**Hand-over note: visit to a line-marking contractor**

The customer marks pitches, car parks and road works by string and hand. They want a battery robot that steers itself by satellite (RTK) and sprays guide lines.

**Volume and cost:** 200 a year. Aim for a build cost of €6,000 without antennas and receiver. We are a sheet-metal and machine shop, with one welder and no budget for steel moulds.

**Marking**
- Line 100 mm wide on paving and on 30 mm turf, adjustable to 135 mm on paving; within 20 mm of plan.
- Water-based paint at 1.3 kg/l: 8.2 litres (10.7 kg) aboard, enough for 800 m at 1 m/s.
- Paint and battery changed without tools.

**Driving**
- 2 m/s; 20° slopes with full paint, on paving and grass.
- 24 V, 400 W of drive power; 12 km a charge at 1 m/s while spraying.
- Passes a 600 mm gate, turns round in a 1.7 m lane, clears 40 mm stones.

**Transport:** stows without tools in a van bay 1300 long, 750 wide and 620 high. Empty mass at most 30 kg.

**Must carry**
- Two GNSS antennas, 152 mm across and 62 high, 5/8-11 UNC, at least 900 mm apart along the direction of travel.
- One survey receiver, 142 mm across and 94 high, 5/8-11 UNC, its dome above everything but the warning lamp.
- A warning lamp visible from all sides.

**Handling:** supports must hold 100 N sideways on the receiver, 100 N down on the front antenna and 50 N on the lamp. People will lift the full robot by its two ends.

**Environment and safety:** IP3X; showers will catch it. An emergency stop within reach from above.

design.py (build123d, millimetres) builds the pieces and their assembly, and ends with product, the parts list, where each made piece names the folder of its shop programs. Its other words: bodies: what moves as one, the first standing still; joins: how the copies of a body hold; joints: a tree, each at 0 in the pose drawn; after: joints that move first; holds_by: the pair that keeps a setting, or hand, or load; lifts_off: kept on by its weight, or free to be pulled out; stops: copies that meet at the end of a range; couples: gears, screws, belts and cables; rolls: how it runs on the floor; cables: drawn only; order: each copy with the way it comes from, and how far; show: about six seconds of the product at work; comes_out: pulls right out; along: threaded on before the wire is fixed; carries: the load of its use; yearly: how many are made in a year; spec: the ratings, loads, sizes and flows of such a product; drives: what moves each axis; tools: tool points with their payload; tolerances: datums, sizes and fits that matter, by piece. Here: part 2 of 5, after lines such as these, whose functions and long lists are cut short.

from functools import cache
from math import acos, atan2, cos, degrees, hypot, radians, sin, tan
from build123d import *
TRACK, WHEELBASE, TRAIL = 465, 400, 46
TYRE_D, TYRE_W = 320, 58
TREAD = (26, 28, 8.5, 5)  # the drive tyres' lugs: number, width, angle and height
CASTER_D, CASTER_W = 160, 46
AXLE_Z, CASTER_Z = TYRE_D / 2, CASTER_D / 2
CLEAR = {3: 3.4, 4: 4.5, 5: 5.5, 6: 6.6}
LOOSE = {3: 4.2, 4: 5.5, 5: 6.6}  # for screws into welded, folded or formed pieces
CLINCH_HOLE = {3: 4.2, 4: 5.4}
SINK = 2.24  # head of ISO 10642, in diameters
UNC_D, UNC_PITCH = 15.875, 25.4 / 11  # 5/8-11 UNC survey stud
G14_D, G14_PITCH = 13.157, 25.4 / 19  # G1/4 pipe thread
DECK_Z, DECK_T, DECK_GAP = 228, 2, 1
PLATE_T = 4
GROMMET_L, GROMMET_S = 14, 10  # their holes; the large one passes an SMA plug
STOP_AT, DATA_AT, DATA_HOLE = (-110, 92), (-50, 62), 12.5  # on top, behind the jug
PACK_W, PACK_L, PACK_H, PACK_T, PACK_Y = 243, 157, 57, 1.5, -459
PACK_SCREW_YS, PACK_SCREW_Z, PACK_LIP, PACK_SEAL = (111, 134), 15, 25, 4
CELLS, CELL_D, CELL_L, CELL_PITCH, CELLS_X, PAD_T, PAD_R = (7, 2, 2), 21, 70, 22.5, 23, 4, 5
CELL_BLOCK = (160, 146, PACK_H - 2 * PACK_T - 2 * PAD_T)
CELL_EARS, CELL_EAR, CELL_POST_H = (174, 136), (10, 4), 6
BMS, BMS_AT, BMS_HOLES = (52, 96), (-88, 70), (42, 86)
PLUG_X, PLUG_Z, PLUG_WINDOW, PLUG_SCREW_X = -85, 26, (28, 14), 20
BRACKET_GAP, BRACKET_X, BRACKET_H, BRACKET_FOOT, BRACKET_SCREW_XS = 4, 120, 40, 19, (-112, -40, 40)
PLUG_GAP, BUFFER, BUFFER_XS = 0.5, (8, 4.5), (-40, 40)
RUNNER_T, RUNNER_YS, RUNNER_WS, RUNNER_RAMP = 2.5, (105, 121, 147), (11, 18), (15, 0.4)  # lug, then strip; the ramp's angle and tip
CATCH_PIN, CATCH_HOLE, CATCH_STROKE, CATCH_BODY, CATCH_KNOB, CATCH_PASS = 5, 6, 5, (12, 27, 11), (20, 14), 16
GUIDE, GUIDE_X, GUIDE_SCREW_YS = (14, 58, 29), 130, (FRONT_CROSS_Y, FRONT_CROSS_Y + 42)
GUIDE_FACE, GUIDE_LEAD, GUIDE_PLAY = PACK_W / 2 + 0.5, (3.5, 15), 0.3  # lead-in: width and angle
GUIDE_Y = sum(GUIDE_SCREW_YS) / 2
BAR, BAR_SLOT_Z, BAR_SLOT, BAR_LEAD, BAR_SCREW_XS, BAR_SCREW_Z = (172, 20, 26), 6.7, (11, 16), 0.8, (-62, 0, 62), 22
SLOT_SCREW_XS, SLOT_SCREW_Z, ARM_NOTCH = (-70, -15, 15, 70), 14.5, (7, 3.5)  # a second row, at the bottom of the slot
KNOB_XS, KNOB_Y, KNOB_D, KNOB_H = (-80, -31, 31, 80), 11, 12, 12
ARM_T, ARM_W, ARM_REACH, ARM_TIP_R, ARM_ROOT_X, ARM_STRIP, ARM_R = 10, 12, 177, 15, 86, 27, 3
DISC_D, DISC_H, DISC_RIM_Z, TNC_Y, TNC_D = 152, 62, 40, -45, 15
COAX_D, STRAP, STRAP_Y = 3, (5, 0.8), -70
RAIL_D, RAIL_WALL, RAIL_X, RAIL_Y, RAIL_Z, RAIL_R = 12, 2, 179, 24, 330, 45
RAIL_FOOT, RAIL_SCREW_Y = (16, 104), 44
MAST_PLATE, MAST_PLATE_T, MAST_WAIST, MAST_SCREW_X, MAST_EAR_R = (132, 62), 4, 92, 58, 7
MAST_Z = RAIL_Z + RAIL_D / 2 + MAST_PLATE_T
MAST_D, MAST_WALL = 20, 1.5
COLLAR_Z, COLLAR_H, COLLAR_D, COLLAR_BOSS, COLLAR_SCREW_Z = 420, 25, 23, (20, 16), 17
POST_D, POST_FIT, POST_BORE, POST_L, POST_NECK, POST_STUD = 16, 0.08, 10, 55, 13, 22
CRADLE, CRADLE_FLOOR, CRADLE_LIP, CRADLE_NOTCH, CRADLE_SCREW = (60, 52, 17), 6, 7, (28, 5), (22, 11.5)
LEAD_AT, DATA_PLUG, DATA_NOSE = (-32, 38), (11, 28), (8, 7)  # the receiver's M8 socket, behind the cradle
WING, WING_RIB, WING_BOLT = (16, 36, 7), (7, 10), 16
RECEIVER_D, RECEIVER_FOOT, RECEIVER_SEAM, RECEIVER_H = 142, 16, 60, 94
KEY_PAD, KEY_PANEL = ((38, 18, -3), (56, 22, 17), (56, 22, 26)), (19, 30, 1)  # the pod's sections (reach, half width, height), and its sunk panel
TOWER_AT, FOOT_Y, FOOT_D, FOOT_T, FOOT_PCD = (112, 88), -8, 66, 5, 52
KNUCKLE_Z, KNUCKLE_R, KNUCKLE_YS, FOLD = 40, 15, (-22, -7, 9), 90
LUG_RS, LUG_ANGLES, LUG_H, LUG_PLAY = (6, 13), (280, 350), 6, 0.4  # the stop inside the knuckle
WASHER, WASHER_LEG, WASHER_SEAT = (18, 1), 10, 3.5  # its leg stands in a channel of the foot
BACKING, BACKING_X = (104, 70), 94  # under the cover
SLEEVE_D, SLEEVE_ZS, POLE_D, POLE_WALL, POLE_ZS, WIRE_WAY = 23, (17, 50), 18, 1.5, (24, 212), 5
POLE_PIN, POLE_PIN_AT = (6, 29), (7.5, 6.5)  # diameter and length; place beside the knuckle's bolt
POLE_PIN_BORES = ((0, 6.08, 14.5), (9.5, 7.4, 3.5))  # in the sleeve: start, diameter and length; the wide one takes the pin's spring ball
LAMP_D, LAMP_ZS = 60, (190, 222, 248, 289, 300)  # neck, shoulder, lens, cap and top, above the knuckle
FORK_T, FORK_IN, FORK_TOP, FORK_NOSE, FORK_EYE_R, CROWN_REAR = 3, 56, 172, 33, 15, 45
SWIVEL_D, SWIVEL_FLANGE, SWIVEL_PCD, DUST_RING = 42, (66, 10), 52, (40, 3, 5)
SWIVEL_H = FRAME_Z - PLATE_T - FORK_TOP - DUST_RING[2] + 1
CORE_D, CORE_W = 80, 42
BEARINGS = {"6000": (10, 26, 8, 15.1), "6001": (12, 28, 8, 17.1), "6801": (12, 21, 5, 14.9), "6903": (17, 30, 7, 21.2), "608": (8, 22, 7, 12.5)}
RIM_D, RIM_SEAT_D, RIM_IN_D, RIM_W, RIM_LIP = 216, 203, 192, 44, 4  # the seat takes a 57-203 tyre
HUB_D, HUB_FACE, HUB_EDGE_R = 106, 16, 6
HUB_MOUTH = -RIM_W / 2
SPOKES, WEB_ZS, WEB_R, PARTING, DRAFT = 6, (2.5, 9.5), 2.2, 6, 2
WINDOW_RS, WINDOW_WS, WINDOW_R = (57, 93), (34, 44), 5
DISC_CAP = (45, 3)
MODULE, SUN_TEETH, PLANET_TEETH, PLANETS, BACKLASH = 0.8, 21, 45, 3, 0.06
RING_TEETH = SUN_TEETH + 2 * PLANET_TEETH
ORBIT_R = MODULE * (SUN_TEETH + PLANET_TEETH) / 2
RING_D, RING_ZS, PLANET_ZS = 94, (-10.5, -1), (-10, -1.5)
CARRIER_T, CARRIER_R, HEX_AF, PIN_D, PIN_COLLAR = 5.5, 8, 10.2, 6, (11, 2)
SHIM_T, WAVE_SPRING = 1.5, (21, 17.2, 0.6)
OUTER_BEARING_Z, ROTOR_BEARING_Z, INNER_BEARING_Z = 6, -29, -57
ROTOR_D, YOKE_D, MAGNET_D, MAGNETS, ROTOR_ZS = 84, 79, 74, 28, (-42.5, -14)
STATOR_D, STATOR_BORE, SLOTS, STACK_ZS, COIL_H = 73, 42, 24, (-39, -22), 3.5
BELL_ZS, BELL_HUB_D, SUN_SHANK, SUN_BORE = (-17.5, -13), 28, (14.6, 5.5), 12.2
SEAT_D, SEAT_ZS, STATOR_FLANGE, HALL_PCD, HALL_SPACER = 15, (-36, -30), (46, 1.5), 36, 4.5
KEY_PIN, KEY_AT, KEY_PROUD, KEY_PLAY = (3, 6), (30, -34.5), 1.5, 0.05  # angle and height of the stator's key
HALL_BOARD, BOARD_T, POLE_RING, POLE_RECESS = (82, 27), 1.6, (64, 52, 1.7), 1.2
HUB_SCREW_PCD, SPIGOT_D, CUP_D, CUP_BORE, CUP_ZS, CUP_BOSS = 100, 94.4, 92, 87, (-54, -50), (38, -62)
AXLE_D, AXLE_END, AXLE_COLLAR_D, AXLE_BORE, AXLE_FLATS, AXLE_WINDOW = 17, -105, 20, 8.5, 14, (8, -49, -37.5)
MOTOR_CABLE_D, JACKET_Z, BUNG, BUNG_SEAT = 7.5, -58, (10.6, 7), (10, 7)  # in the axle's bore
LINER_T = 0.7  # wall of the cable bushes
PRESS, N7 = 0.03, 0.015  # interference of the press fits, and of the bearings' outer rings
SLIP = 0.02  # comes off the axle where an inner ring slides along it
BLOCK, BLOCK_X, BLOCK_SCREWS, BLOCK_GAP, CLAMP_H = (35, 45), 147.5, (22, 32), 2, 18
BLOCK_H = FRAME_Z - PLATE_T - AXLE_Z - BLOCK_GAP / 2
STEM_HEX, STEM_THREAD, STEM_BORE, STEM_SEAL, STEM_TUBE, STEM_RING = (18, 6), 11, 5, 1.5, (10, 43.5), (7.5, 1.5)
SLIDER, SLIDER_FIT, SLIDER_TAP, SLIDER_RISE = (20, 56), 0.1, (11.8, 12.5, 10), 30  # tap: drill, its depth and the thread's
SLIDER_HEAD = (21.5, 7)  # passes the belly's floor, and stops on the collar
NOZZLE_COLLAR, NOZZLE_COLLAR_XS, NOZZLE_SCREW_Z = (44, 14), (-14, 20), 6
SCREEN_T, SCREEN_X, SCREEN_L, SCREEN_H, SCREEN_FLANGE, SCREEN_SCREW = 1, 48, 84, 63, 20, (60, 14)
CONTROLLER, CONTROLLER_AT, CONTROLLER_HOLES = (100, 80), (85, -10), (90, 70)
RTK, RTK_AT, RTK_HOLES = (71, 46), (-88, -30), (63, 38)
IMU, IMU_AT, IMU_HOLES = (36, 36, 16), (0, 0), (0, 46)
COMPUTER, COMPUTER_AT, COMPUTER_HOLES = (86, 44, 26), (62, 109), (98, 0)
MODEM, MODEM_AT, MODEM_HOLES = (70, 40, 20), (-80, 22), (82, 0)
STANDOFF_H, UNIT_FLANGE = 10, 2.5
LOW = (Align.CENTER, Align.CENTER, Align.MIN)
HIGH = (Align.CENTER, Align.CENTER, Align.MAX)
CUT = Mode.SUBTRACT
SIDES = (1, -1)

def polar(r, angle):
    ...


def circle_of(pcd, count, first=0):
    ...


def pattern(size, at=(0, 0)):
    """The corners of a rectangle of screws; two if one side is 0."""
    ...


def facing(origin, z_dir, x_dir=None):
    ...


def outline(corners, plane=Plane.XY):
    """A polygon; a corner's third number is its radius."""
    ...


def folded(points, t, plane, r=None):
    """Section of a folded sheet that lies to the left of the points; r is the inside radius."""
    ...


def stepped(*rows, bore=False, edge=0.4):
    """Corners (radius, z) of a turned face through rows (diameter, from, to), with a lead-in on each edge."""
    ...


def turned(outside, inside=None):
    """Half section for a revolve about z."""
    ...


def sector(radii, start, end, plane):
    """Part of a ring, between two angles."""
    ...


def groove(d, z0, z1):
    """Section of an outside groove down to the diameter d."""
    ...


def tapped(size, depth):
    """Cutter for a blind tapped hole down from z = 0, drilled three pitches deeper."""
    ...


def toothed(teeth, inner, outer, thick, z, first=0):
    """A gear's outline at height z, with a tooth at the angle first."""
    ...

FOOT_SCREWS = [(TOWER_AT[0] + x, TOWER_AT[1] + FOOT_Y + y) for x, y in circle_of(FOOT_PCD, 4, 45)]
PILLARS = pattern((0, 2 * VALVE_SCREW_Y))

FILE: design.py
def make_battery_catch():
    """The plunger's pin and pull knob."""
    length, (knob, high) = CATCH_BODY[1], CATCH_KNOB
    with BuildPart() as pin:
        revolve(turned(stepped((CATCH_PIN, -GUIDE[0], 4), (7.8, 4, 6), (CATCH_PIN, 6, length), edge=0.3)), Axis.Z)
        revolve(outline([(0, length), (6, length), (6, length + 6, 2), (knob / 2, length + 8, 1), (knob / 2, length + high, 3), (0, length + high)], Plane.XZ), Axis.Z)
    return pin.part


GUIDE_GROOVE = (PACK_W / 2 + RUNNER_T + GUIDE_PLAY - GUIDE_FACE, RUNNER_WS[1] + 2 * GUIDE_PLAY)  # depth and width
GUIDE_IN = GUIDE_FACE - GUIDE_X


def guide_outline():
    outer, end, (lead, angle) = GUIDE_IN + GUIDE[0], GUIDE[1] / 2, GUIDE_LEAD
    half = [(outer, end, 1), (GUIDE_IN + lead, end), (GUIDE_IN, end - lead / tan(radians(angle)))]
    return outline(half + [(c[0], -c[1], *c[2:]) for c in half[::-1]])


def make_battery_guide():
    """The pack's runner slides in its groove, whose upper lip holds the pack down. The right one carries the catch."""
    with BuildPart() as guide:
        extrude(guide_outline(), GUIDE[2])
        with Locations((GUIDE_IN, 0, PACK_SCREW_Z)):
            Box(2 * GUIDE_GROOVE[0], GUIDE[1], GUIDE_GROOVE[1], mode=CUT)
        with Locations(*[(0, y - GUIDE_Y) for y in GUIDE_SCREW_YS]):
            Hole(CLEAR[4] / 2)
        with Locations(facing((0, 0, PACK_SCREW_Z), (1, 0, 0))):
            Hole(10 / 2)
    return guide.part


# ================================================================ outriggers: y = 0 is the frame's end, and they point to -y
BAR_BORE = (6, 10)  # counterbores for the M3 heads


def make_root_bar():
    """The upper row of screws takes a push down on the outrigger, and the lower row a lift."""
    with BuildPart() as bar:
        Box(*BAR, align=(Align.CENTER, Align.MAX, Align.MIN))
        with Locations((0, -BAR[1], BAR_SLOT_Z)):
            Box(BAR[0], BAR_SLOT[1], BAR_SLOT[0], align=(Align.CENTER, Align.MIN, Align.MIN), mode=CUT)
        mouth = bar.edges().filter_by(Axis.X).group_by(Axis.Y)[0].filter_by_position(Axis.Z, 1, BAR[2] - 1)
        chamfer(mouth, BAR_LEAD)
        with Locations(*[facing((x, 0, SLOT_SCREW_Z), (0, -1, 0)) for x in SLOT_SCREW_XS]):
            Hole(CLEAR[3] / 2)
        with Locations(*[(x, -KNOB_Y, BAR[2]) for x in KNOB_XS]):
            Hole(CLEAR[5] / 2, BAR[2] - BAR_SLOT_Z - 1)
        with Locations(*[facing((x, -BAR[1], BAR_SCREW_Z), (0, -1, 0)) for x in BAR_SCREW_XS]):
            CounterBoreHole(CLEAR[3] / 2, BAR_BORE[0] / 2, BAR_BORE[1])
    return bar.part


SHOULDER = Vector(ARM_ROOT_X, -BAR[1] - 2)
ARM_SPAN = SHOULDER - Vector(0, -ARM_REACH)
ARM_HALF = atan2(ARM_SPAN.X, ARM_SPAN.Y) - (radians(90) - acos(ARM_TIP_R / ARM_SPAN.length))  # half the angle of the V


def arm_x(y):
    """The middle of an arm."""
    return SHOULDER.X - ARM_W / 2 / cos(ARM_HALF) + (y - SHOULDER.Y) * tan(ARM_HALF)


def make_coax_strap():
    """Round an arm and the lead under it."""
    loop = [(-ARM_W / 2, ARM_T), (ARM_W / 2, ARM_T), (ARM_W / 2, 0), (COAX_D / 2, -COAX_D - 0.1), (-COAX_D / 2, -COAX_D - 0.1), (-ARM_W / 2, 0)]
    with BuildPart() as strap:
        with BuildSketch(Plane.XZ):
            add(outline(loop))
            offset(amount=STRAP[1])
            add(outline(loop), mode=CUT)
        extrude(amount=STRAP[0] / 2, both=True)
    return strap.part


def make_outrigger():
    root, shoulder, half = BAR_SLOT[1] - BAR[1] - 0.5, SHOULDER, ARM_HALF
    apex = -ARM_REACH - ARM_TIP_R / sin(half)
    inner = apex + ARM_W / sin(half)
    inner_x = (-ARM_STRIP - inner) * tan(half)
    with BuildPart() as arm:
        with BuildSketch():
            left = [(shoulder.X, shoulder.Y, 2 * ARM_R), (shoulder.X, root, ARM_R)]
            left += [(x + s * ARM_NOTCH[0] / 2, root - deep * ARM_NOTCH[1], 1)  # notches for the screw heads in the slot
                     for x in SLOT_SCREW_XS[:1:-1] for s, deep in ((1, 0), (1, 1), (-1, 1), (-1, 0))]
            add(outline([(0, apex, ARM_TIP_R), *left, *[(-c[0], *c[1:]) for c in left[::-1]]]))
            add(outline([(0, inner, ARM_TIP_R), (inner_x, -ARM_STRIP, ARM_R), (-inner_x, -ARM_STRIP, ARM_R)]), mode=CUT)
            with Locations((0, -ARM_REACH)):
                Circle(8.1, mode=CUT)  # for the 5/8-11 UNC antenna screw
        extrude(amount=ARM_T)
        with Locations(*[(x, -KNOB_Y) for x in KNOB_XS]):
            Hole(5 / 2)
    return arm.part


def make_outrigger_knob():
    with BuildPart() as knob:
        Cylinder(KNOB_D / 2, KNOB_H, align=LOW)
        fillet(knob.edges().sort_by(Axis.Z)[-1], 1.5)
        with Locations(*[(*p, KNOB_H / 2) for p in circle_of(KNOB_D + 3, 4, 45)]):
            Cylinder(2.5, KNOB_H, align=LOW, mode=CUT)
        Cylinder(5 / 2, 14, align=HIGH)
    return knob.part


def make_disc_antenna():
    r = DISC_D / 2
    with BuildPart() as disc:
        with BuildSketch(Plane.XZ):
            with BuildLine():
                Polyline((0, DISC_H), (0, 20), (UNC_D / 2, 20), (UNC_D / 2, 0), (18, 0), (21, 14), (r - 8, DISC_RIM_Z - 9), (r - 1, DISC_RIM_Z - 4),
                         (r, DISC_RIM_Z - 3), (r, DISC_RIM_Z + 1), (r - 2, DISC_RIM_Z + 4), (r - 4, DISC_RIM_Z + 4))
                TangentArc((0, DISC_H), (r - 4, DISC_RIM_Z + 4), tangent=(1, 0))
            make_face()
        revolve(axis=Axis.Z)
        with Locations((0, TNC_Y, 10)):  # TNC socket with its plug
            Cylinder(TNC_D / 2, 18, align=LOW)
            Cylinder(3.2, 14, align=HIGH)
    return disc.part


def make_antenna_screw():
    with BuildPart() as screw:
        revolve(turned(stepped((UNC_D, -24, 0), (22, 0, 3), edge=0.8)), Axis.Z)
        with BuildSketch(Plane.XY.offset(3)):
            RegularPolygon(3, 6, major_radius=False)
        extrude(amount=-6, mode=CUT)
    return screw.part


# ================================================================ rails and receiver mast
RAIL_H = RAIL_Z - DECK_Z - PLATE_T
MAST_SCREWS = pattern((2 * MAST_SCREW_X, 2 * RAIL_Y))


def make_rail():
    with BuildPart() as rail:
        with BuildLine(Plane.XZ) as path:
            FilletPolyline((-RAIL_X, 0), (-RAIL_X, RAIL_H), (RAIL_X, RAIL_H), (RAIL_X, 0), radius=RAIL_R)
        with BuildSketch(Plane(origin=(-RAIL_X, 0, 0))):
            Circle(RAIL_D / 2)
            Circle(RAIL_D / 2 - RAIL_WALL, mode=CUT)
        sweep(path=path.line)
        with Locations(*[(s * MAST_SCREW_X, 0, RAIL_H) for s in SIDES]):
            Hole(4 / 2, RAIL_D)
    return rail.part


def make_rail_foot():
    with BuildPart() as foot:
        with BuildSketch():
            RectangleRounded(*RAIL_FOOT, 3)
            with Locations(*pattern((0, 2 * RAIL_SCREW_Y))):
                Circle(LOOSE[5] / 2, mode=CUT)
        extrude(amount=PLATE_T)
    return foot.part


def make_mast_plate():
    with BuildPart() as plate:
        with BuildSketch():
            RectangleRounded(*MAST_PLATE, MAST_EAR_R)
            with Locations(*pattern((MAST_PLATE[0], 0))):
                RectangleRounded(MAST_PLATE[0] - MAST_WAIST, 2 * RAIL_Y - 2 * MAST_EAR_R - 2, 3, mode=CUT)
            with Locations(*MAST_SCREWS):
                Circle(LOOSE[4] / 2, mode=CUT)
            Circle(GROMMET_S / 2, mode=CUT)
        extrude(amount=MAST_PLATE_T)
    return plate.part


def make_mast_tube():
    with BuildPart() as tube:
        Cylinder(MAST_D / 2, COLLAR_Z - MAST_Z, align=LOW)
        Hole(MAST_D / 2 - MAST_WALL)
    return tube.part


def collar_outline():
    with BuildSketch() as sketch:
        Circle(COLLAR_D / 2)
        Rectangle(*COLLAR_BOSS, align=(Align.MIN, Align.CENTER))
        fillet(sketch.vertices().filter_by_position(Axis.X, 1, COLLAR_D / 2 - 1), 6)
        fillet(sketch.vertices().group_by(Axis.X)[-1], 1)
    return sketch.sketch


def make_mast_collar():
    with BuildPart() as collar:
        extrude(collar_outline(), COLLAR_H)
        with Locations((0, 0, COLLAR_H)):
            CounterSinkHole(POST_D / 2, POST_D / 2 + 0.4, counter_sink_angle=90)
        with Locations(facing((COLLAR_BOSS[0], 0, COLLAR_SCREW_Z), (1, 0, 0))):
            Hole(6 / 2, COLLAR_BOSS[0])
    return collar.part


# The post stands on the collar at z = 0, and ends in a 5/8-11 UNC stud.
POST_OUT = stepped((POST_D - POST_FIT, -POST_L, 0), (MAST_D - 1, 0, POST_NECK), (UNC_D, POST_NECK, POST_NECK + POST_STUD), edge=1)
POST_RELIEF = (13, POST_NECK, POST_NECK + 4)
POST_IN = [(POST_BORE / 2, -POST_L), (POST_BORE / 2, POST_NECK - 5), (0, POST_NECK - 5 + POST_BORE / 2 * tan(radians(20))), (0, POST_NECK + POST_STUD)]


def make_receiver_post():
    with BuildPart() as post:
        revolve(turned(POST_OUT, POST_IN), Axis.Z)
        revolve(groove(*POST_RELIEF), Axis.Z, mode=CUT)
    return post.part


CRADLE_SCREWS = [facing((s * CRADLE_SCREW[0], -CRADLE[1] / 2, CRADLE_SCREW[1]), (0, -1, 0)) for s in SIDES]


def make_receiver_cradle():
    with BuildPart() as cradle:
        Box(*CRADLE, align=LOW)
        with Locations((0, 0, CRADLE_FLOOR)):
            Box(CRADLE[0], CRADLE[1] - 2 * CRADLE_LIP, CRADLE[2], align=LOW, mode=CUT)
        with Locations((0, 0, CRADLE[2])):
            Box(CRADLE_NOTCH[0], CRADLE[1], CRADLE_NOTCH[1], align=HIGH, mode=CUT)
        Hole(16 / 2)
        with Locations(*CRADLE_SCREWS):
            Hole(CLEAR[4] / 2, CRADLE_LIP + 1)
    return cradle.part


def make_mast_knob():
    """A paddle on the head of an M6 hexagon bolt."""
    with BuildPart() as knob:
        with BuildSketch():
            RectangleRounded(*WING[:2], 1.5)
        extrude(amount=WING[2])
        Box(WING[0], WING_RIB[0], WING_RIB[1], align=LOW)
        fillet(knob.edges().group_by(Axis.Z)[-1].filter_by(Axis.X), 2.5)
        with BuildSketch():
            RegularPolygon(10.1 / 2, 6, major_radius=False)
        extrude(amount=4, mode=CUT)
    return knob.part


def make_receiver_base():
    r = RECEIVER_D / 2
    with BuildPart() as base:
        revolve(outline([(0, RECEIVER_FOOT), (r - 10, RECEIVER_FOOT, 8), (r - 2, RECEIVER_SEAM), (0, RECEIVER_SEAM)], Plane.XZ), Axis.Z)
        Box(CRADLE[0], CRADLE[1] - 2 * CRADLE_LIP, RECEIVER_FOOT, align=LOW)
        loft([outline([(32, -y), (x, -y), (x, y), (32, y)], Plane.XY.offset(z)) for x, y, z in KEY_PAD], ruled=True)
        low, high = (Vector(x, 0, z) for x, _, z in KEY_PAD[:2])
        with BuildSketch(Plane((low + high) / 2, high - low, (high - low).rotate(Axis.Y, 90))):
            RectangleRounded(*KEY_PANEL[:2], 3)
        extrude(amount=-KEY_PANEL[2], mode=CUT)
        Hole(UNC_D / 2, POST_STUD - CRADLE_FLOOR + 3)
        with Locations(*[Pos(0, CRADLE_LIP, -CRADLE_FLOOR) * at for at in CRADLE_SCREWS]):
            Hole(4 / 2, 9)
        with Locations((*LEAD_AT, RECEIVER_FOOT)):
            Hole(DATA_NOSE[0] / 2, DATA_NOSE[1])
    return base.part


def make_data_plug():
    """z = 0 meets its socket."""
    (d, length), (nose, reach) = DATA_PLUG, DATA_NOSE
    with BuildPart() as plug:
        revolve(turned(stepped((nose, 1 - reach, 0), (d, 0, length - 8), (d - 3, length - 8, length))), Axis.Z)
    return plug.part


def make_data_socket():
    with BuildPart() as socket:
        add(panel_body(DATA_HOLE, 18, 14))
        with Locations((0, 0, PANEL_HEAD)):
            Hole(DATA_NOSE[0] / 2, DATA_NOSE[1])
    return socket.part


def make_receiver_dome():
    r, high = RECEIVER_D / 2, RECEIVER_H - RECEIVER_SEAM
    with BuildPart() as dome:
        with BuildSketch(Plane.XZ) as section:
            with BuildLine():
                Polyline((0, high), (0, 0), (r - 2, 0), (r + 0.7, 13))
                TangentArc((0, high), (r + 0.7, 13), tangent=(1, 0))
            make_face()
            fillet(section.vertices().sort_by(Axis.X)[-1], 5)
        revolve(axis=Axis.Z)
        with Locations(*[(*polar(128, a), high + 289 - 10) for a in range(45, 360, 90)]):  # four shallow scallops
            Sphere(298.5, mode=CUT)
        with Locations((0, 0, high)):
            Hole(11, 2)
        with Locations(*[(*p, 22) for p in circle_of(2 * r - 30, 4)]):
            Hole(3, 6)
    return dome.part


def make_receiver_plug():
    """Rubber cap over the radio aerial's socket."""
    with BuildPart() as plug:
        Cylinder(11, 2, align=LOW)
    return plug.part


# ================================================================ signal tower: the knuckle turns about y, and folds outward
KNUCKLE = Plane.XZ.offset(-KNUCKLE_YS[1])  # the two discs rub here


def make_backing_plate():
    """Spreads a knock on the pole to the cover's creases."""
    with BuildPart() as plate:
        with BuildSketch():
            with Locations((BACKING_X - TOWER_AT[0], FOOT_Y)):
                RectangleRounded(*BACKING, 8)
            Circle(GROMMET_S / 2, mode=CUT)
            with Locations(*[(x - TOWER_AT[0], y - TOWER_AT[1]) for x, y in FOOT_SCREWS]):
                Circle(CLINCH_HOLE[4] / 2, mode=CUT)
        extrude(amount=DECK_T)
    return plate.part


def make_pole_foot():
    thick = KNUCKLE_YS[1] - KNUCKLE_YS[0]
    with BuildPart() as foot:
        with Locations((0, FOOT_Y)):
            Cylinder(FOOT_D / 2, FOOT_T, align=LOW)
        fillet(foot.edges().sort_by(Axis.Z)[-1], 1.5)
        with BuildSketch(KNUCKLE):
            Rectangle(2 * KNUCKLE_R - 2, KNUCKLE_Z, align=(Align.CENTER, Align.MIN))
            with Locations((0, KNUCKLE_Z)):
                Circle(KNUCKLE_R)
                Circle(5.4 / 2, mode=CUT)
        extrude(amount=thick)
        with Locations(facing((POLE_PIN_AT[0], KNUCKLE_YS[0], KNUCKLE_Z + POLE_PIN_AT[1]), (0, -1, 0))):
            Hole(POLE_PIN_BORES[0][1] / 2, thick)
        track = (LUG_RS[0] - LUG_PLAY, LUG_RS[1] + LUG_PLAY)  # its ends stop the pole upright and folded
        extrude(sector(track, LUG_ANGLES[0] - FOLD, LUG_ANGLES[1], KNUCKLE.shift_origin((0, KNUCKLE_YS[1], KNUCKLE_Z))), LUG_H + LUG_PLAY, mode=CUT)
        with BuildSketch(KNUCKLE.offset(thick)):  # keeps the bolt's head from turning
            with Locations((0, KNUCKLE_Z)):
                RegularPolygon(8.3 / 2, 6, major_radius=False)
        extrude(amount=-3.5, mode=CUT)
        Hole(GROMMET_S / 2, FOOT_T)
        with Locations((0, KNUCKLE_YS[2] - 1, FOOT_T - WASHER_SEAT)):
            Box(WASHER_LEG + 0.3, FOOT_D / 2, WASHER_SEAT, align=(Align.CENTER, Align.MIN, Align.MIN), mode=CUT)
        with Locations(*[(x - TOWER_AT[0], y - TOWER_AT[1]) for x, y in FOOT_SCREWS]):
            Hole(CLEAR[4] / 2, FOOT_T)
    return foot.part


def make_pole_sleeve():
    with BuildPart() as sleeve:
        with BuildSketch(KNUCKLE):
            Circle(KNUCKLE_R)
            Rectangle(16, SLEEVE_ZS[0] + 1, align=(Align.CENTER, Align.MIN))
            Circle(5.4 / 2, mode=CUT)
        extrude(amount=KNUCKLE_YS[1] - KNUCKLE_YS[2])
        with Locations((0, 0, SLEEVE_ZS[0])):
            Cylinder(SLEEVE_D / 2, SLEEVE_ZS[1] - SLEEVE_ZS[0], align=LOW)
        with Locations((0, 0, SLEEVE_ZS[1])):
            Hole(POLE_D / 2 + 0.1, SLEEVE_ZS[1] - POLE_ZS[0])
        extrude(sector(LUG_RS, *LUG_ANGLES, KNUCKLE), LUG_H)  # runs in the foot's track
        with BuildSketch(Plane.XZ.offset(1.5)):  # the lamp's lead passes the bolt on the outside of the fold
            Polygon((KNUCKLE_R, -KNUCKLE_R), (KNUCKLE_R, 0), (0, 0), (3, 10), (3, POLE_ZS[0]), (-5, POLE_ZS[0]), (-5, 13), (-11, 4), (-11, -KNUCKLE_R))
            Circle(5, mode=CUT)
        extrude(amount=-WIRE_WAY, mode=CUT)
        for start, d, deep in POLE_PIN_BORES:
            with Locations(facing((POLE_PIN_AT[0], KNUCKLE_YS[1] + start, POLE_PIN_AT[1]), (0, -1, 0))):
                Hole(d / 2, deep)
    return sleeve.part


def make_knuckle_washer():
    """Its leg keeps it from turning, so that a folding pole can't undo the wing nut."""
    with BuildPart() as washer:
        with BuildSketch():
            Circle(WASHER[0] / 2)
            Rectangle(WASHER_LEG, KNUCKLE_Z - FOOT_T + WASHER_SEAT - 0.4, align=(Align.CENTER, Align.MAX))
            Circle(5.3 / 2, mode=CUT)
        extrude(amount=WASHER[1])
    return washer.part


def make_pole_pin():
    """Locks the pole upright; z = 0 bears on the foot, and the spring ball near its tip is left out."""
    d, length = POLE_PIN
    with BuildPart() as pin:
        revolve(turned(stepped((d, -length, 0), (9, 0, 4), (14, 4, 12))), Axis.Z)
    return pin.part


def make_signal_pole():
    with BuildPart() as pole:
        Cylinder(POLE_D / 2, POLE_ZS[1] - POLE_ZS[0], align=LOW)
        Hole(POLE_D / 2 - POLE_WALL)
    return pole.part


def make_lamp_base():
    neck, shoulder, lens = (z - LAMP_ZS[0] for z in LAMP_ZS[:3])
    socket, r = POLE_ZS[1] - LAMP_ZS[0], LAMP_D / 2
    with BuildPart() as base:
        with BuildSketch(Plane.XZ):
            with BuildLine():
                Polyline((22, shoulder - 4), (r - 1.5, shoulder - 1.5), (r, shoulder + 1), (r, lens), (0, lens), (0, socket + 6), (6, socket + 6), (6, socket),
                         (POLE_D / 2 + 0.05, socket), (POLE_D / 2 + 0.05, neck), (14, neck), (14, 8))
                TangentArc((14, 8), (22, shoulder - 4), tangent=(0, 1))
            make_face()
        revolve(axis=Axis.Z)
    return base.part


def make_lamp_lens():
    with BuildPart() as lens:
        revolve(turned(stepped((LAMP_D, 0, LAMP_ZS[3] - LAMP_ZS[2]), edge=0.6)), Axis.Z)
    return lens.part


def make_lamp_cap():
    with BuildPart() as cap:
        Cylinder(LAMP_D / 2, LAMP_ZS[4] - LAMP_ZS[3], align=LOW)
        fillet(cap.edges().sort_by(Axis.Z)[-1], 3)
    return cap.part


# ================================================================ caster: the fork's origin is on the swivel axis, on top of its crown
FORK_X, FORK_DROP = FORK_IN / 2 + FORK_T, FORK_TOP - CASTER_Z
B6000, B6001, B6801, B6903, B608 = (BEARINGS[n] for n in ("6000", "6001", "6801", "6903", "608"))


def make_fork_crown():
    with BuildPart() as crown:
        with BuildSketch():
            with Locations((0, -FORK_NOSE)):
                Rectangle(FORK_IN, FORK_NOSE + CROWN_REAR, align=(Align.CENTER, Align.MIN))
            Circle(12.2 / 2, mode=CUT)
        extrude(amount=-PLATE_T)
    return crown.part


def make_fork_leg():
    """Lies flat: x runs to the rear, y up."""
    rear, eye, nose = TRAIL + FORK_EYE_R, Vector(TRAIL, -FORK_DROP), Vector(-FORK_NOSE, -2 * FORK_T)
    span = nose - eye
    touch = eye + Vector(polar(FORK_EYE_R, degrees(atan2(span.Y, span.X) + acos(FORK_EYE_R / span.length))))
    with BuildPart() as leg:
        with BuildSketch():
            add(outline([(nose.X, 0), (nose.X, nose.Y), (touch.X, touch.Y), (rear, eye.Y), (rear, 0, rear - CROWN_REAR)]))
            with Locations(eye):
                Circle(FORK_EYE_R)
                Circle(10.3 / 2, mode=CUT)
        extrude(amount=FORK_T)
    return leg.part

# The swivel housing stands on z = 0; a 6001 bearing goes in from each end.
SWIVEL_OUT = stepped((SWIVEL_D, 0, SWIVEL_H - SWIVEL_FLANGE[1]), (SWIVEL_FLANGE[0], SWIVEL_H - SWIVEL_FLANGE[1], SWIVEL_H))
SWIVEL_IN = stepped((B6001[1] - N7, 0, 1 + B6001[2]), (B6001[1] - 4, 1 + B6001[2], SWIVEL_H - 1 - B6001[2]),
                    (B6001[1] - N7, SWIVEL_H - 1 - B6001[2], SWIVEL_H), bore=True)
DUST_OUT, DUST_IN = stepped((DUST_RING[0], 0, DUST_RING[1]), (16, DUST_RING[1], DUST_RING[2])), stepped((12.1, 0, DUST_RING[2]), bore=True, edge=0.3)
SPACERS = {"swivel": (16, 12.2, SWIVEL_H - 2 - 2 * B6001[2]), "inner": (14, 10.2, CORE_W - 2 * B6000[2]), "outer": (14, 10.2, (FORK_IN - CORE_W) / 2)}


def make_swivel_housing():
    with BuildPart() as housing:
        revolve(turned(SWIVEL_OUT, SWIVEL_IN), Axis.Z)
        with Locations(*[(*p, SWIVEL_H) for p in circle_of(SWIVEL_PCD, 4, 45)]):
            Hole(6 / 2, SWIVEL_FLANGE[1])
    return housing.part


def make_dust_ring():
    with BuildPart() as ring:
        revolve(turned(DUST_OUT, DUST_IN), Axis.Z)
    return ring.part


def sleeve_of(outer, bore, length):
    with BuildPart() as ring:
        Cylinder(outer / 2, length, align=LOW)
        Hole(bore / 2)
    return ring.part


def make_swivel_spacer():
    return sleeve_of(*SPACERS["swivel"])


def make_inner_spacer():
    return sleeve_of(*SPACERS["inner"])


def make_outer_spacer():
    return sleeve_of(*SPACERS["outer"])


def make_caster_tyre():
    r, half = CASTER_D / 2, CASTER_W / 2
    with BuildPart() as tyre:
        with BuildSketch(Plane.XZ) as section:
            with BuildLine():
                Polyline((r - 7, -half), (CORE_D / 2, -half), (CORE_D / 2, half), (r - 7, half))
                ThreePointArc((r - 7, half), (r, 0), (r - 7, -half))
            make_face()
            fillet(section.vertices().group_by(Axis.X)[-1], 4)
        revolve(axis=Axis.Z)
    return tyre.part


def make_caster_core():
    half, seat, bore = CORE_W / 2, CORE_W / 2 - B6000[2], B6000[1] / 2 - PRESS
    side = [(11, seat), (bore, seat), (bore, half), (18, half, 2), (20, 12, 4), (34, 12, 4), (36, half), (CORE_D / 2, half)]
    with BuildPart() as core:
        revolve(outline(side + [(c[0], -c[1], *c[2:]) for c in side[::-1]], Plane.XZ), Axis.Z)
    return core.part


# ================================================================ drive hub: most pieces lie where they sit on the axle, z outward
HUB_SCREWS = circle_of(HUB_SCREW_PCD, SPOKES)
HUB_TAP, HUB_SCREW_HOLE = 7, 3.2
WHEEL_IN = stepped((SPIGOT_D, HUB_MOUTH, RING_ZS[0] - 1), (RING_D, RING_ZS[0] - 1, RING_ZS[1]), (RING_D - 8, RING_ZS[1], OUTER_BEARING_Z),
                   (B6000[1] - N7, OUTER_BEARING_Z, OUTER_BEARING_Z + B6000[2]), (B6000[1] - 4, OUTER_BEARING_Z + B6000[2], HUB_FACE), bore=True, edge=0.5)
RIM_OUT = [(RIM_D / 2 - 1, -RIM_W / 2), (RIM_D / 2, 1 - RIM_W / 2), (RIM_D / 2, RIM_LIP - RIM_W / 2), (RIM_SEAT_D / 2, RIM_LIP - RIM_W / 2)]
RIM_OUT += [(r, -z) for r, z in RIM_OUT[::-1]]


def drafted(r, z, way):
    """Radius at height z of a cast wall that has radius r at the parting; way is 1 for a wall that looks outward."""
    return r - way * abs(z - PARTING) * tan(radians(DRAFT))


@cache
def wheel_web():
    """Six windows leave the spokes; they are drafted both ways from the parting."""
    (inner, outer), (narrow, wide) = WINDOW_RS, WINDOW_WS
    with BuildSketch(Plane.XY.offset(PARTING)) as window:
        add(outline([(inner - 5, -narrow / 2), (outer + 1, -wide / 2), (outer + 1, wide / 2), (inner - 5, narrow / 2)]))
        Circle(outer, mode=Mode.INTERSECT)
        Circle(inner, mode=CUT)
        fillet(window.vertices(), WINDOW_R)
    with BuildPart() as cutter:
        for z in WEB_ZS:
            extrude(window.sketch, z - PARTING, taper=-3 * DRAFT)
    with BuildPart() as web:
        revolve(turned([(RIM_IN_D / 2 + 2, z) for z in WEB_ZS], [(HUB_D / 2 - 3, z) for z in WEB_ZS]), Axis.Z)
        with PolarLocations(0, SPOKES, 180 / SPOKES):
            add(cutter.part, mode=CUT)
    return web.part


def web_roots(edges):
    """Where the web meets the hub and the rim."""
    return edges.filter_by(GeomType.CIRCLE).filter_by(lambda e: e.length > HUB_D * 3 and round(e.center().Z, 3) in WEB_ZS)


HUB_OUT = [(drafted(HUB_D / 2 + 1.5, z, 1), z) for z in (HUB_MOUTH, PARTING, HUB_FACE)]
HUB_OUT[-1] += (HUB_EDGE_R,)


def make_wheel():
    with BuildPart() as wheel:
        revolve(turned(HUB_OUT, WHEEL_IN), Axis.Z)
        revolve(turned(RIM_OUT, [(drafted(RIM_IN_D / 2, z, -1), z) for z in (-RIM_W / 2, PARTING, RIM_W / 2)]), Axis.Z)
        add(wheel_web())
        fillet(web_roots(wheel.edges()), WEB_R)
        with Locations(*[facing((*p, HUB_MOUTH), (0, 0, -1)) for p in HUB_SCREWS]):
            add(tapped(3, HUB_TAP), mode=CUT)
    return wheel.part


def make_tyre():
    lip = RIM_W / 2 - RIM_LIP
    with BuildPart() as tyre:
        with BuildSketch(Plane.XZ):
            with BuildLine():
                Polyline((RIM_D / 2, -RIM_W / 2), (RIM_D / 2, -lip), (RIM_SEAT_D / 2, -lip), (RIM_SEAT_D / 2, lip), (RIM_D / 2, lip), (RIM_D / 2, RIM_W / 2))
                crown = TYRE_D / 2 - TYRE_W / 2
                ThreePointArc((crown, TYRE_W / 2), (TYRE_D / 2, 0), (crown, -TYRE_W / 2))
                for s in SIDES:
                    TangentArc((crown, s * TYRE_W / 2), (RIM_D / 2, s * RIM_W / 2), tangent=(-1, 0))
            make_face()
            count, width, angle, high = TREAD
            band = TYRE_D / 2 - high
            with Locations((band, 0)):  # the lugs stand on a cylindrical band
                Rectangle(2 * high, TYRE_W, align=(Align.MIN, Align.CENTER), mode=CUT)
        revolve(axis=Axis.Z)
        lug = extrude(sector((band - 1, TYRE_D / 2), -angle / 2, angle / 2, Plane.XY.offset(-width / 2)), width, mode=Mode.PRIVATE)
        with PolarLocations(0, count, 180 / count):
            add(lug)
    return tyre.part


CAP_Z = OUTER_BEARING_Z + B6000[2]
CAP_TOP = HUB_FACE + 0.5 + DISC_CAP[1]
CAP_OUT = stepped((14, CAP_Z, HUB_FACE + 0.5), (DISC_CAP[0], HUB_FACE + 0.5, CAP_TOP))
CAP_IN = [(CLEAR[5] / 2, CAP_Z), (CLEAR[5] / 2, CAP_TOP - (5 * SINK - CLEAR[5]) / 2), (5 * SINK / 2, CAP_TOP)]


def make_axle_cap():
    """Clamps the outer bearing and shields it."""
    with BuildPart() as cap:
        revolve(turned(CAP_OUT, CAP_IN), Axis.Z)
    return cap.part


# The cover holds the lip seal, the inner bearing and the O-ring.
FLANGE_Z, SPIGOT_Z, O_RING = HUB_MOUTH - 4, HUB_MOUTH + 6, (92, 1.5)
GROOVE = (SPIGOT_D - 2.3, HUB_MOUTH + 2, HUB_MOUTH + 4)
SEAL = (AXLE_D - SLIP, 26, 4)
COVER_OUT = stepped((CUP_BOSS[0], CUP_BOSS[1], CUP_ZS[0]), (CUP_D, CUP_ZS[0], FLANGE_Z), (HUB_D, FLANGE_Z, HUB_MOUTH), (SPIGOT_D - 0.05, HUB_MOUTH, SPIGOT_Z), edge=0.5)
RECESS_Z = CUP_ZS[1] + POLE_RECESS  # the recess centres the encoder's ring
COVER_IN = stepped((SEAL[1], CUP_BOSS[1], INNER_BEARING_Z), (B6903[1] - N7, INNER_BEARING_Z, CUP_ZS[1]), (POLE_RING[0] + 0.1, CUP_ZS[1], RECESS_Z),
                   (CUP_BORE, RECESS_Z, SPIGOT_Z), bore=True, edge=0.4)


def make_hub_cover():
    with BuildPart() as cover:
        revolve(turned(COVER_OUT, COVER_IN), Axis.Z)
        revolve(groove(*GROOVE), Axis.Z, mode=CUT)
        with Locations(*[(*p, HUB_MOUTH) for p in HUB_SCREWS]):
            Hole(HUB_SCREW_HOLE / 2, 5)
    return cover.part


# The outer bearing locates the wheel; the inner one floats on the axle against a wave spring, with 0.3 of travel.
HEX_ZS, HEX_PLAY = (RING_ZS[1], RING_ZS[1] + CARRIER_T - 0.3), 0.04
COLLAR_FACE = CUP_ZS[1] + WAVE_SPRING[2]
AXLE_TIP, AXLE_TAP = CAP_Z - 0.5, 9
FLATS_Z = BLOCK_X + BLOCK[0] / 2 - TRACK / 2
ROTOR_SEAT_Z = ROTOR_BEARING_Z + 2 * B6801[2]
AXLE_OUT = stepped((AXLE_D - SLIP, AXLE_END, COLLAR_FACE), (AXLE_COLLAR_D, COLLAR_FACE, SEAT_ZS[0]), (SEAT_D + PRESS, SEAT_ZS[0], ROTOR_BEARING_Z),
                   (B6801[0] - SLIP, ROTOR_BEARING_Z, ROTOR_SEAT_Z), (B6801[0] - 0.3, ROTOR_SEAT_Z, HEX_ZS[1]), (B6000[0], HEX_ZS[1], AXLE_TIP))
BUNG_Z = AXLE_END + BUNG_SEAT[1]
AXLE_IN = [(BUNG_SEAT[0] / 2, AXLE_END), (BUNG_SEAT[0] / 2, BUNG_Z), (AXLE_BORE / 2, BUNG_Z + (BUNG_SEAT[0] - AXLE_BORE) / 2 * tan(radians(20))),
           (AXLE_BORE / 2, AXLE_WINDOW[2] - 2), (0, AXLE_WINDOW[2] - 2 + AXLE_BORE / 2 * tan(radians(20))), (0, AXLE_TIP)]


def axle_window(under=0):
    """The motor's leads come out of the axle's bore here."""
    width, start, end = AXLE_WINDOW
    with BuildSketch(Plane.XZ) as window:
        with Locations((0, (start + end) / 2)):
            SlotOverall(end - start - 2 * under, width - 2 * under, rotation=90)
    return window.sketch


def make_axle():
    """The stator carrier's seat is knurled."""
    with BuildPart() as axle:
        revolve(turned(AXLE_OUT, AXLE_IN), Axis.Z)
        with Locations((0, 0, AXLE_TIP)):
            add(tapped(5, AXLE_TAP), mode=CUT)
        with BuildSketch(Plane.XY.offset(HEX_ZS[0])):  # takes the planet carrier's torque
            Circle(AXLE_D / 2)
            RegularPolygon((HEX_AF - HEX_PLAY) / 2, 6, major_radius=False, mode=CUT)
        extrude(amount=HEX_ZS[1] - HEX_ZS[0], mode=CUT)
        with Locations(*[(0, s * (AXLE_FLATS + AXLE_D) / 2, FLATS_Z) for s in SIDES]):
            Box(AXLE_D, AXLE_D, FLATS_Z - AXLE_END, align=HIGH, mode=CUT)
        extrude(axle_window(), AXLE_COLLAR_D, mode=CUT)
    return axle.part


def make_axle_bung():
    """Seals the bore round the motor's cable; drawn free, its wall is squeezed by about a fifth."""
    with BuildPart() as bung:
        revolve(turned(stepped((BUNG[0], 0, BUNG[1]), edge=0.5)), Axis.Z)
        Hole(MOTOR_CABLE_D / 2)
    return bung.part


def make_lead_bush():
    with BuildPart() as bush:
        extrude(axle_window(), AXLE_COLLAR_D / 2 + 1)
        extrude(axle_window(LINER_T), AXLE_COLLAR_D, mode=CUT)
        split(bisect_by=Plane.XZ.offset(AXLE_BORE / 2))
    return bush.part


STATOR_Z = STACK_ZS[0] - STATOR_FLANGE[1]
HALL_SCREWS, HALL_TAP = circle_of(HALL_PCD, 3, 90), 8
HALL_Z = STATOR_Z - HALL_SPACER - BOARD_T
STATOR_OUT = stepped((STATOR_FLANGE[0], STATOR_Z, STACK_ZS[0]), (STATOR_BORE - 0.06, STACK_ZS[0], STACK_ZS[1]))
STATOR_IN = stepped((HALL_BOARD[1], STATOR_Z, SEAT_ZS[0]), (SEAT_D, *SEAT_ZS), (BELL_HUB_D + 2, SEAT_ZS[1], STACK_ZS[1]), bore=True)


KEY_SEAT = facing((*polar(STATOR_BORE / 2 + KEY_PROUD - KEY_PIN[1], KEY_AT[0]), KEY_AT[1]), (*polar(1, KEY_AT[0]), 0))


def make_stator_carrier():
    """The key's hole is drilled in one jig with the Hall board's, so that the sensors lie at the same teeth in every motor."""
    with BuildPart() as carrier:
        revolve(turned(STATOR_OUT, STATOR_IN), Axis.Z)
        with Locations(*[facing((*p, STATOR_Z), (0, 0, -1)) for p in HALL_SCREWS]):
            add(tapped(3, HALL_TAP), mode=CUT)
        with Locations(KEY_SEAT):
            Cylinder((KEY_PIN[0] + KEY_PLAY) / 2, KEY_PIN[1], align=LOW, mode=CUT)
    return carrier.part


BELL_OUT = stepped((BELL_HUB_D, ROTOR_BEARING_Z, BELL_ZS[0]), (YOKE_D + 2 * PRESS, BELL_ZS[0], ROTOR_ZS[1]), (ROTOR_D - 2, ROTOR_ZS[1], BELL_ZS[1]), edge=0.3)
BELL_IN = stepped((B6801[1] - N7, ROTOR_BEARING_Z, ROTOR_SEAT_Z), (B6801[1] - 4, ROTOR_SEAT_Z, BELL_ZS[1] - SUN_SHANK[1]),
                  (SUN_SHANK[0], BELL_ZS[1] - SUN_SHANK[1], BELL_ZS[1]), bore=True, edge=0.3)


def make_rotor_bell():
    with BuildPart() as bell:
        revolve(turned(BELL_OUT, BELL_IN), Axis.Z)
    return bell.part


TOOTH = radians(180) * MODULE / 2 - BACKLASH
SUN_ZS = (BELL_ZS[1], PLANET_ZS[1] - 0.1)
SUN_OUT = stepped((SUN_SHANK[0] + PRESS, SUN_ZS[0] - SUN_SHANK[1], SUN_ZS[0]), (MODULE * (SUN_TEETH + 2), *SUN_ZS), edge=0.3)
SUN_IN = stepped((SUN_BORE, SUN_ZS[0] - SUN_SHANK[1], SUN_ZS[1]), bore=True, edge=0.3)
PIN_Z = RING_ZS[1] - PIN_COLLAR[1]
PLANET_OUT = stepped((MODULE * (PLANET_TEETH + 2), *PLANET_ZS), edge=0.3)
# Sun and planets are hardened and run in grease: 95 N a tooth at the peak torque is 40 MPa at the root and 420 on the flank.
PLANET_IN = stepped((B608[1] - N7, PLANET_ZS[0], PIN_Z), (B608[1] - 3, PIN_Z, PLANET_ZS[1]), bore=True)


def spur(teeth, z):
    return toothed(teeth, MODULE * (teeth / 2 - 1.25), MODULE * (teeth / 2 + 1) + 0.01, TOOTH, z)


def make_sun():
    """Its shank is knurled."""
    with BuildPart() as sun:
        revolve(turned(SUN_OUT, SUN_IN), Axis.Z)
        extrude(spur(SUN_TEETH, SUN_ZS[0] - SUN_SHANK[1]), SUN_SHANK[1] + SUN_ZS[1] - SUN_ZS[0], mode=Mode.INTERSECT)
    return sun.part


def make_planet():
    with BuildPart() as planet:
        revolve(turned(PLANET_OUT, PLANET_IN), Axis.Z)
        extrude(spur(PLANET_TEETH, PLANET_ZS[0]), PLANET_ZS[1] - PLANET_ZS[0], mode=Mode.INTERSECT)
    return planet.part


RING_TIP_D = MODULE * (RING_TEETH - 1.8)
RING_OUT, RING_IN = stepped((RING_D + 2 * PRESS, *RING_ZS), edge=0.5), [(RING_TIP_D / 2, z) for z in RING_ZS]
RING_GAPS = (RING_TEETH, RING_TIP_D / 2 - 0.1, MODULE * (RING_TEETH / 2 + 1.25), TOOTH + 2 * BACKLASH)


def make_ring_gear():
    """Knurled on its inboard half, so that it holds in a hot wheel; the plain half pilots it."""
    with BuildPart() as ring:
        revolve(turned(RING_OUT, RING_IN), Axis.Z)
        extrude(toothed(*RING_GAPS, RING_ZS[0]), RING_ZS[1] - RING_ZS[0], mode=CUT)
    return ring.part


ORBITS = circle_of(2 * ORBIT_R, PLANETS)


def carrier_outline():
    return outline([(*p, CARRIER_R) for p in circle_of(2 * (ORBIT_R + 2 * CARRIER_R), PLANETS)])


def make_planet_carrier():
    """Ground on both faces, as it sets the outer bearing's place."""
    with BuildPart() as carrier:
        with BuildSketch():
            add(carrier_outline())
            RegularPolygon(HEX_AF / 2, 6, major_radius=False, mode=CUT)
        extrude(amount=CARRIER_T)
        with Locations(*ORBITS):
            Hole(PIN_D / 2)
    return carrier.part


CLIP = (6, 0.7)  # DIN 6799 6: groove and thickness
CLIP_Z = PIN_Z - B608[2]
PIN_OUT = stepped((B608[0], CLIP_Z - 2, PIN_Z), (PIN_COLLAR[0], PIN_Z, RING_ZS[1]), (PIN_D + PRESS, RING_ZS[1], RING_ZS[1] + CARRIER_T - 0.2), edge=0.3)
PIN_GROOVE = (CLIP[0], CLIP_Z - CLIP[1] - 0.05, CLIP_Z)


def make_planet_pin():
    with BuildPart() as pin:
        revolve(turned(PIN_OUT), Axis.Z)
        revolve(groove(*PIN_GROOVE), Axis.Z, mode=CUT)
    return pin.part


def make_hall_board():
    with BuildPart() as board:
        Cylinder(HALL_BOARD[0] / 2, BOARD_T, align=LOW)
        Hole(HALL_BOARD[1] / 2)
        with Locations(*HALL_SCREWS):
            Hole(3.2 / 2)
    return board.part


# Block and clamp: z = 0 is the face that looks at the axle, whose flats lie in the channel.
CHANNEL = (AXLE_D + 0.2, (AXLE_FLATS - BLOCK_GAP) / 2)
BLOCK_TAP = 15


def make_axle_block():
    with BuildPart() as block:
        Box(*BLOCK, BLOCK_H, align=LOW)
        Box(BLOCK[0], *CHANNEL, align=LOW, mode=CUT)
        with Locations(*[facing((*p, z), (0, 0, way)) for p in pattern(BLOCK_SCREWS) for z, way in ((0, -1), (BLOCK_H, 1))]):
            add(tapped(6, BLOCK_TAP), mode=CUT)
    return block.part


def make_axle_clamp():
    with BuildPart() as clamp:
        Box(*BLOCK, CLAMP_H, align=HIGH)
        Box(BLOCK[0], *CHANNEL, align=HIGH, mode=CUT)
        with Locations(*pattern(BLOCK_SCREWS)):
            Hole(CLEAR[6] / 2)
    return clamp.part


# ================================================================ spray head and controller board
def drill_step(wide, narrow, z, way):
    """The corners where a wider drill, fed along way, ends in a narrower hole."""
    return [(wide / 2, z), (narrow / 2, z + way * (wide - narrow) / 2 * tan(radians(20)))]


STEM_TOP, STEM_END, STEM_MOUTH, STEM_STEP = STEM_THREAD, -STEM_HEX[1] - STEM_TUBE[1], 6, -20
STEM_OUT = stepped((STEM_TUBE[0], STEM_END, -STEM_HEX[1]), (STEM_HEX[0] + 3, -STEM_HEX[1], 0), (G14_D, 0, STEM_TOP), edge=1)
STEM_RELIEFS = [(STEM_RING[0] + 0.2, STEM_END + 2, STEM_END + 4), (11, 0, 3)]  # the O-ring's groove, and the thread's relief


def make_nozzle_stem():
    """Screws into the valve by a G1/4 thread, and the nozzle's sleeve slides on its tube; z = 0 bears on its sealing washer."""
    with BuildPart() as stem:
        revolve(turned(STEM_OUT, [(STEM_BORE / 2, STEM_END), *drill_step(STEM_MOUTH, STEM_BORE, STEM_STEP, -1)[::-1], (STEM_MOUTH / 2, STEM_TOP)]), Axis.Z)
        for relief in STEM_RELIEFS:
            revolve(groove(*relief), Axis.Z, mode=CUT)
        with BuildSketch():
            RegularPolygon(STEM_HEX[0] / 2, 6, major_radius=False)
        extrude(amount=-STEM_END, both=True, mode=Mode.INTERSECT)
    return stem.part


SLIDER_R, SLIDER_STOP = (SLIDER[0] - SLIDER_FIT) / 2, SLIDER[1] - SLIDER_HEAD[1]
SLIDER_OUT = [(SLIDER_R - 0.8, 0), (SLIDER_R, 0.8), (SLIDER_R, SLIDER_STOP), *stepped((SLIDER_HEAD[0], SLIDER_STOP, SLIDER[1]), edge=0.2)]
SLIDER_BORE, SLIDER_SINK = STEM_TUBE[0] + SLIDER_FIT, 0.7
SLIDER_IN = [(SLIDER_TAP[0] / 2 + SLIDER_SINK, 0), (SLIDER_TAP[0] / 2, SLIDER_SINK), *drill_step(SLIDER_TAP[0], SLIDER_BORE, SLIDER_TAP[1], 1),
             (SLIDER_BORE / 2, SLIDER[1] - SLIDER_SINK), (SLIDER_BORE / 2 + SLIDER_SINK, SLIDER[1])]


def make_nozzle_sleeve():
    """Sets the tip 53 to 90 above the ground: a line of 89 to 151, or of 100 on turf 30 high. Tips of 40 and 65 degrees give 39 to 115.
    Its head keeps it on the stem's O-ring. The tip sits in a G1/4 thread, and unscrews for washing."""
    with BuildPart() as sleeve:
        revolve(turned(SLIDER_OUT, SLIDER_IN), Axis.Z)
        Cylinder(G14_D / 2, SLIDER_TAP[2], align=LOW, mode=CUT)
    return sleeve.part


def nozzle_collar_outline():
    return outline([(x, s * NOZZLE_COLLAR[0] / 2, 5) for x, way in zip(NOZZLE_COLLAR_XS, SIDES) for s in SIDES[::way]])


def make_nozzle_collar():
    with BuildPart() as collar:
        extrude(nozzle_collar_outline(), NOZZLE_COLLAR[1])
        with Locations(facing((0, 0, 0), (0, 0, -1))):
            CounterSinkHole(SLIDER[0] / 2, SLIDER[0] / 2 + 0.4, counter_sink_angle=90)
        with Locations(*PILLARS):
            Hole(CLEAR[4] / 2)
        with Locations(facing((NOZZLE_COLLAR_XS[1], 0, NOZZLE_SCREW_Z), (1, 0, 0))):
            Hole(5 / 2, NOZZLE_COLLAR_XS[1])
    return collar.part


def make_spray_screen():
    """Keeps the wind off the fan. It ends 50 above the ground, clear of the turf, and at least 14 outside the fan."""
    with BuildPart() as screen:
        extrude(folded([(SCREEN_FLANGE, 0), (0, 0), (0, -SCREEN_H)], SCREEN_T, Plane.XZ), SCREEN_L / 2, both=True)
        fillet(screen.edges().filter_by(Axis.X).group_by(Axis.Z)[0], 25)
        with Locations(*pattern((0, 2 * SCREEN_SCREW[1]), (SCREEN_SCREW[0] - SCREEN_X, 0))):
            Hole(CLEAR[4] / 2, 2 * SCREEN_T)
    return screen.part


def circuit_board(size, holes):
    with BuildPart() as board:
        with BuildSketch():
            RectangleRounded(*size, 3)
            with Locations(*pattern(holes)):
                Circle(3.2 / 2, mode=CUT)
        extrude(amount=BOARD_T)
    return board.part


def make_controller_board():
    return circuit_board(CONTROLLER, CONTROLLER_HOLES)


# ================================================================ bought units
def make_stator():
    yoke, tip = STATOR_BORE / 2 + 4, STATOR_D / 2 - 1.5
    with BuildPart() as stator:
        with BuildSketch(Plane.XY.offset(STACK_ZS[0])):
            Circle(yoke)
            with PolarLocations(0, SLOTS):
                Polygon((yoke - 1, -1.8), (tip, -1.8), (tip, -3.7), (tip + 2, -3.7), (tip + 2, 3.7), (tip, 3.7), (tip, 1.8), (yoke - 1, 1.8))
            Circle(STATOR_D / 2, mode=Mode.INTERSECT)
            Circle(STATOR_BORE / 2, mode=CUT)
            Rectangle(STATOR_BORE / 2 + KEY_PROUD + 0.2, KEY_PIN[0] + KEY_PLAY, KEY_AT[0], align=(Align.MIN, Align.CENTER), mode=CUT)  # keyway, under a tooth
        extrude(amount=STACK_ZS[1] - STACK_ZS[0])
    return stator.part


def make_winding():
    inner, stack = STATOR_BORE / 2 + 4.5, STACK_ZS[1] - STACK_ZS[0]
    with BuildPart() as winding:
        with BuildSketch(Plane.YZ.offset(inner), mode=Mode.PRIVATE) as coil:
            with Locations((0, sum(STACK_ZS) / 2)):
                SlotOverall(stack + 2 * COIL_H, 6.3, rotation=90)
                Rectangle(3.6, stack, mode=CUT)
        one = extrude(coil.sketch, 9, mode=Mode.PRIVATE)
        with PolarLocations(0, SLOTS):
            add(one)
        revolve(outline([(inner - 1.5, STACK_ZS[0] - 3), (inner + 1, STACK_ZS[0] - 3), (inner + 1, STACK_ZS[0] - 1.5), (inner - 1.5, STACK_ZS[0] - 1.5)],
                        Plane.XZ), Axis.Z)  # phase ring
    return winding.part


def make_magnet_ring():
    with BuildPart() as ring:
        with BuildSketch(Plane.XY.offset(ROTOR_ZS[0])):
            Circle(ROTOR_D / 2)
            Circle(YOKE_D / 2, mode=CUT)
        extrude(amount=ROTOR_ZS[1] - ROTOR_ZS[0])
        with BuildSketch(Plane.XY.offset(ROTOR_ZS[0])):
            with PolarLocations(MAGNET_D / 2, MAGNETS):
                Rectangle(3, 7, align=(Align.MIN, Align.CENTER))
        extrude(amount=STACK_ZS[1] + 1 - ROTOR_ZS[0])
    return ring.part


def make_lip_seal():
    d, outer, width = SEAL
    with BuildPart() as seal:
        revolve(outline([(outer / 2, 0), (outer / 2, width), (outer / 2 - 1, width), (outer / 2 - 1, 1), (d / 2 + 1.5, 1), (d / 2 + 1.5, 3.5), (d / 2, 3),
                         (d / 2, 2.5), (d / 2 + 0.7, 0)], Plane.XZ), Axis.Z)
    return seal.part


def make_cell_block():
    """Two layers of two rows of seven cells. Three insulating holders cover their terminals, and carry two cover plates and four ears."""
    with BuildPart() as block:
        with BuildSketch(Plane.XZ):
            with Locations((0, CELL_BLOCK[2] / 2)):
                with GridLocations(CELL_PITCH, CELL_PITCH, CELLS[0], CELLS[2]):
                    Circle(CELL_D / 2)
        extrude(amount=CELL_L + 1, both=True)
        with Locations(*[(0, k * (CELL_BLOCK[1] - 8) / 2) for k in (-1, 0, 1)]):
            Box(CELL_BLOCK[0], 8, CELL_BLOCK[2], align=LOW)
        with Locations((0, 0, 0), (0, 0, CELL_BLOCK[2] - 1)):
            Box(*CELL_BLOCK[:2], 1, align=LOW)
        with BuildSketch(Plane.XY.offset(CELL_POST_H - PACK_T - PAD_T)):
            with Locations(*pattern((0, CELL_EARS[1]))):
                SlotCenterToCenter(CELL_EARS[0], CELL_EAR[0])
            with Locations(*pattern(CELL_EARS)):
                Circle(CLEAR[3] / 2, mode=CUT)
        extrude(amount=CELL_EAR[1])
    return block.part


def make_management_board():
    with BuildPart() as board:
        add(circuit_board(BMS, BMS_HOLES))
        Box(BMS[0] - 8, BMS[1] - 30, 8, align=LOW)  # switches under their heat spreader
        with Locations(*pattern((0, BMS[1] - 12))):
            Box(24, 8, 6, align=LOW)
    return board.part


def make_rtk_board():
    with BuildPart() as board:
        add(circuit_board(RTK, RTK_HOLES))
        Box(40, 32, 6, align=LOW)
        with Locations(*pattern((0, 18), (-28, 0))):  # SMA sockets
            Cylinder(3.2, 11, align=LOW)
        with Locations((28, 0)):
            Box(5, 24, 8, align=LOW)
    return board.part


def blind_mate(tail):
    """Half of the battery's connector: z = 0 lies on the back of its panel, the nose points to +z."""
    with BuildPart() as half:
        Box(2 * PLUG_SCREW_X + 8, PLUG_WINDOW[1] + 4, 6, align=HIGH)
        Box(PLUG_WINDOW[0] + 2, PLUG_WINDOW[1], tail, align=HIGH)
        with Locations(*pattern((2 * PLUG_SCREW_X, 0))):
            Hole(3 / 2)
    return half.part


def make_pack_socket():
    with BuildPart() as socket:
        add(blind_mate(18))
        Box(PLUG_WINDOW[0] - 0.4, PLUG_WINDOW[1] - 0.4, PACK_T + BRACKET_GAP / 2 - PLUG_GAP, align=LOW)
        with Locations(*[(s * 7, 0, PACK_T + BRACKET_GAP / 2 - PLUG_GAP) for s in SIDES]):
            Hole(2.05, 12)
    return socket.part


def make_deck_plug():
    with BuildPart() as plug:
        add(blind_mate(13))
        Box(PLUG_WINDOW[0] - 0.4, PLUG_WINDOW[1] - 0.4, DECK_T + BRACKET_GAP / 2, align=LOW)
        with Locations(*[(s * 7, 0, DECK_T + BRACKET_GAP / 2) for s in SIDES]):
            Cylinder(2, 10, align=LOW)
        chamfer(plug.edges().group_by(Axis.Z)[-1], 0.8)
    return plug.part


def deck_unit(size, holes):
    """A cased unit with two ears, and a row of sockets on top."""
    with BuildPart() as unit:
        with BuildSketch():
            RectangleRounded(*size[:2], 3)
        extrude(amount=size[2])
        with BuildSketch():
            SlotCenterToCenter(max(holes), 10, rotation=90 * (holes[1] > 0))
            with Locations(*pattern(holes)):
                Circle(CLEAR[3] / 2, mode=CUT)
        extrude(amount=UNIT_FLANGE)
        with Locations((0, 0, size[2])):
            Box(size[0] * 0.7, 8, 4, align=LOW)
    return unit.part


def make_inertial_unit():
    return deck_unit(IMU, IMU_HOLES)


def make_computer():
    return deck_unit(COMPUTER, COMPUTER_HOLES)


def make_modem():
    return deck_unit(MODEM, MODEM_HOLES)


FLOOR_TAP = 8


def floor_unit(size, holes):
    """A cased unit with tapped holes in its underside."""
    with BuildPart() as unit:
        with BuildSketch():
            RectangleRounded(*size[:2], 3)
        extrude(amount=size[2])
        with Locations(*pattern(holes)):
            Hole(4 / 2, FLOOR_TAP)
    return unit.part
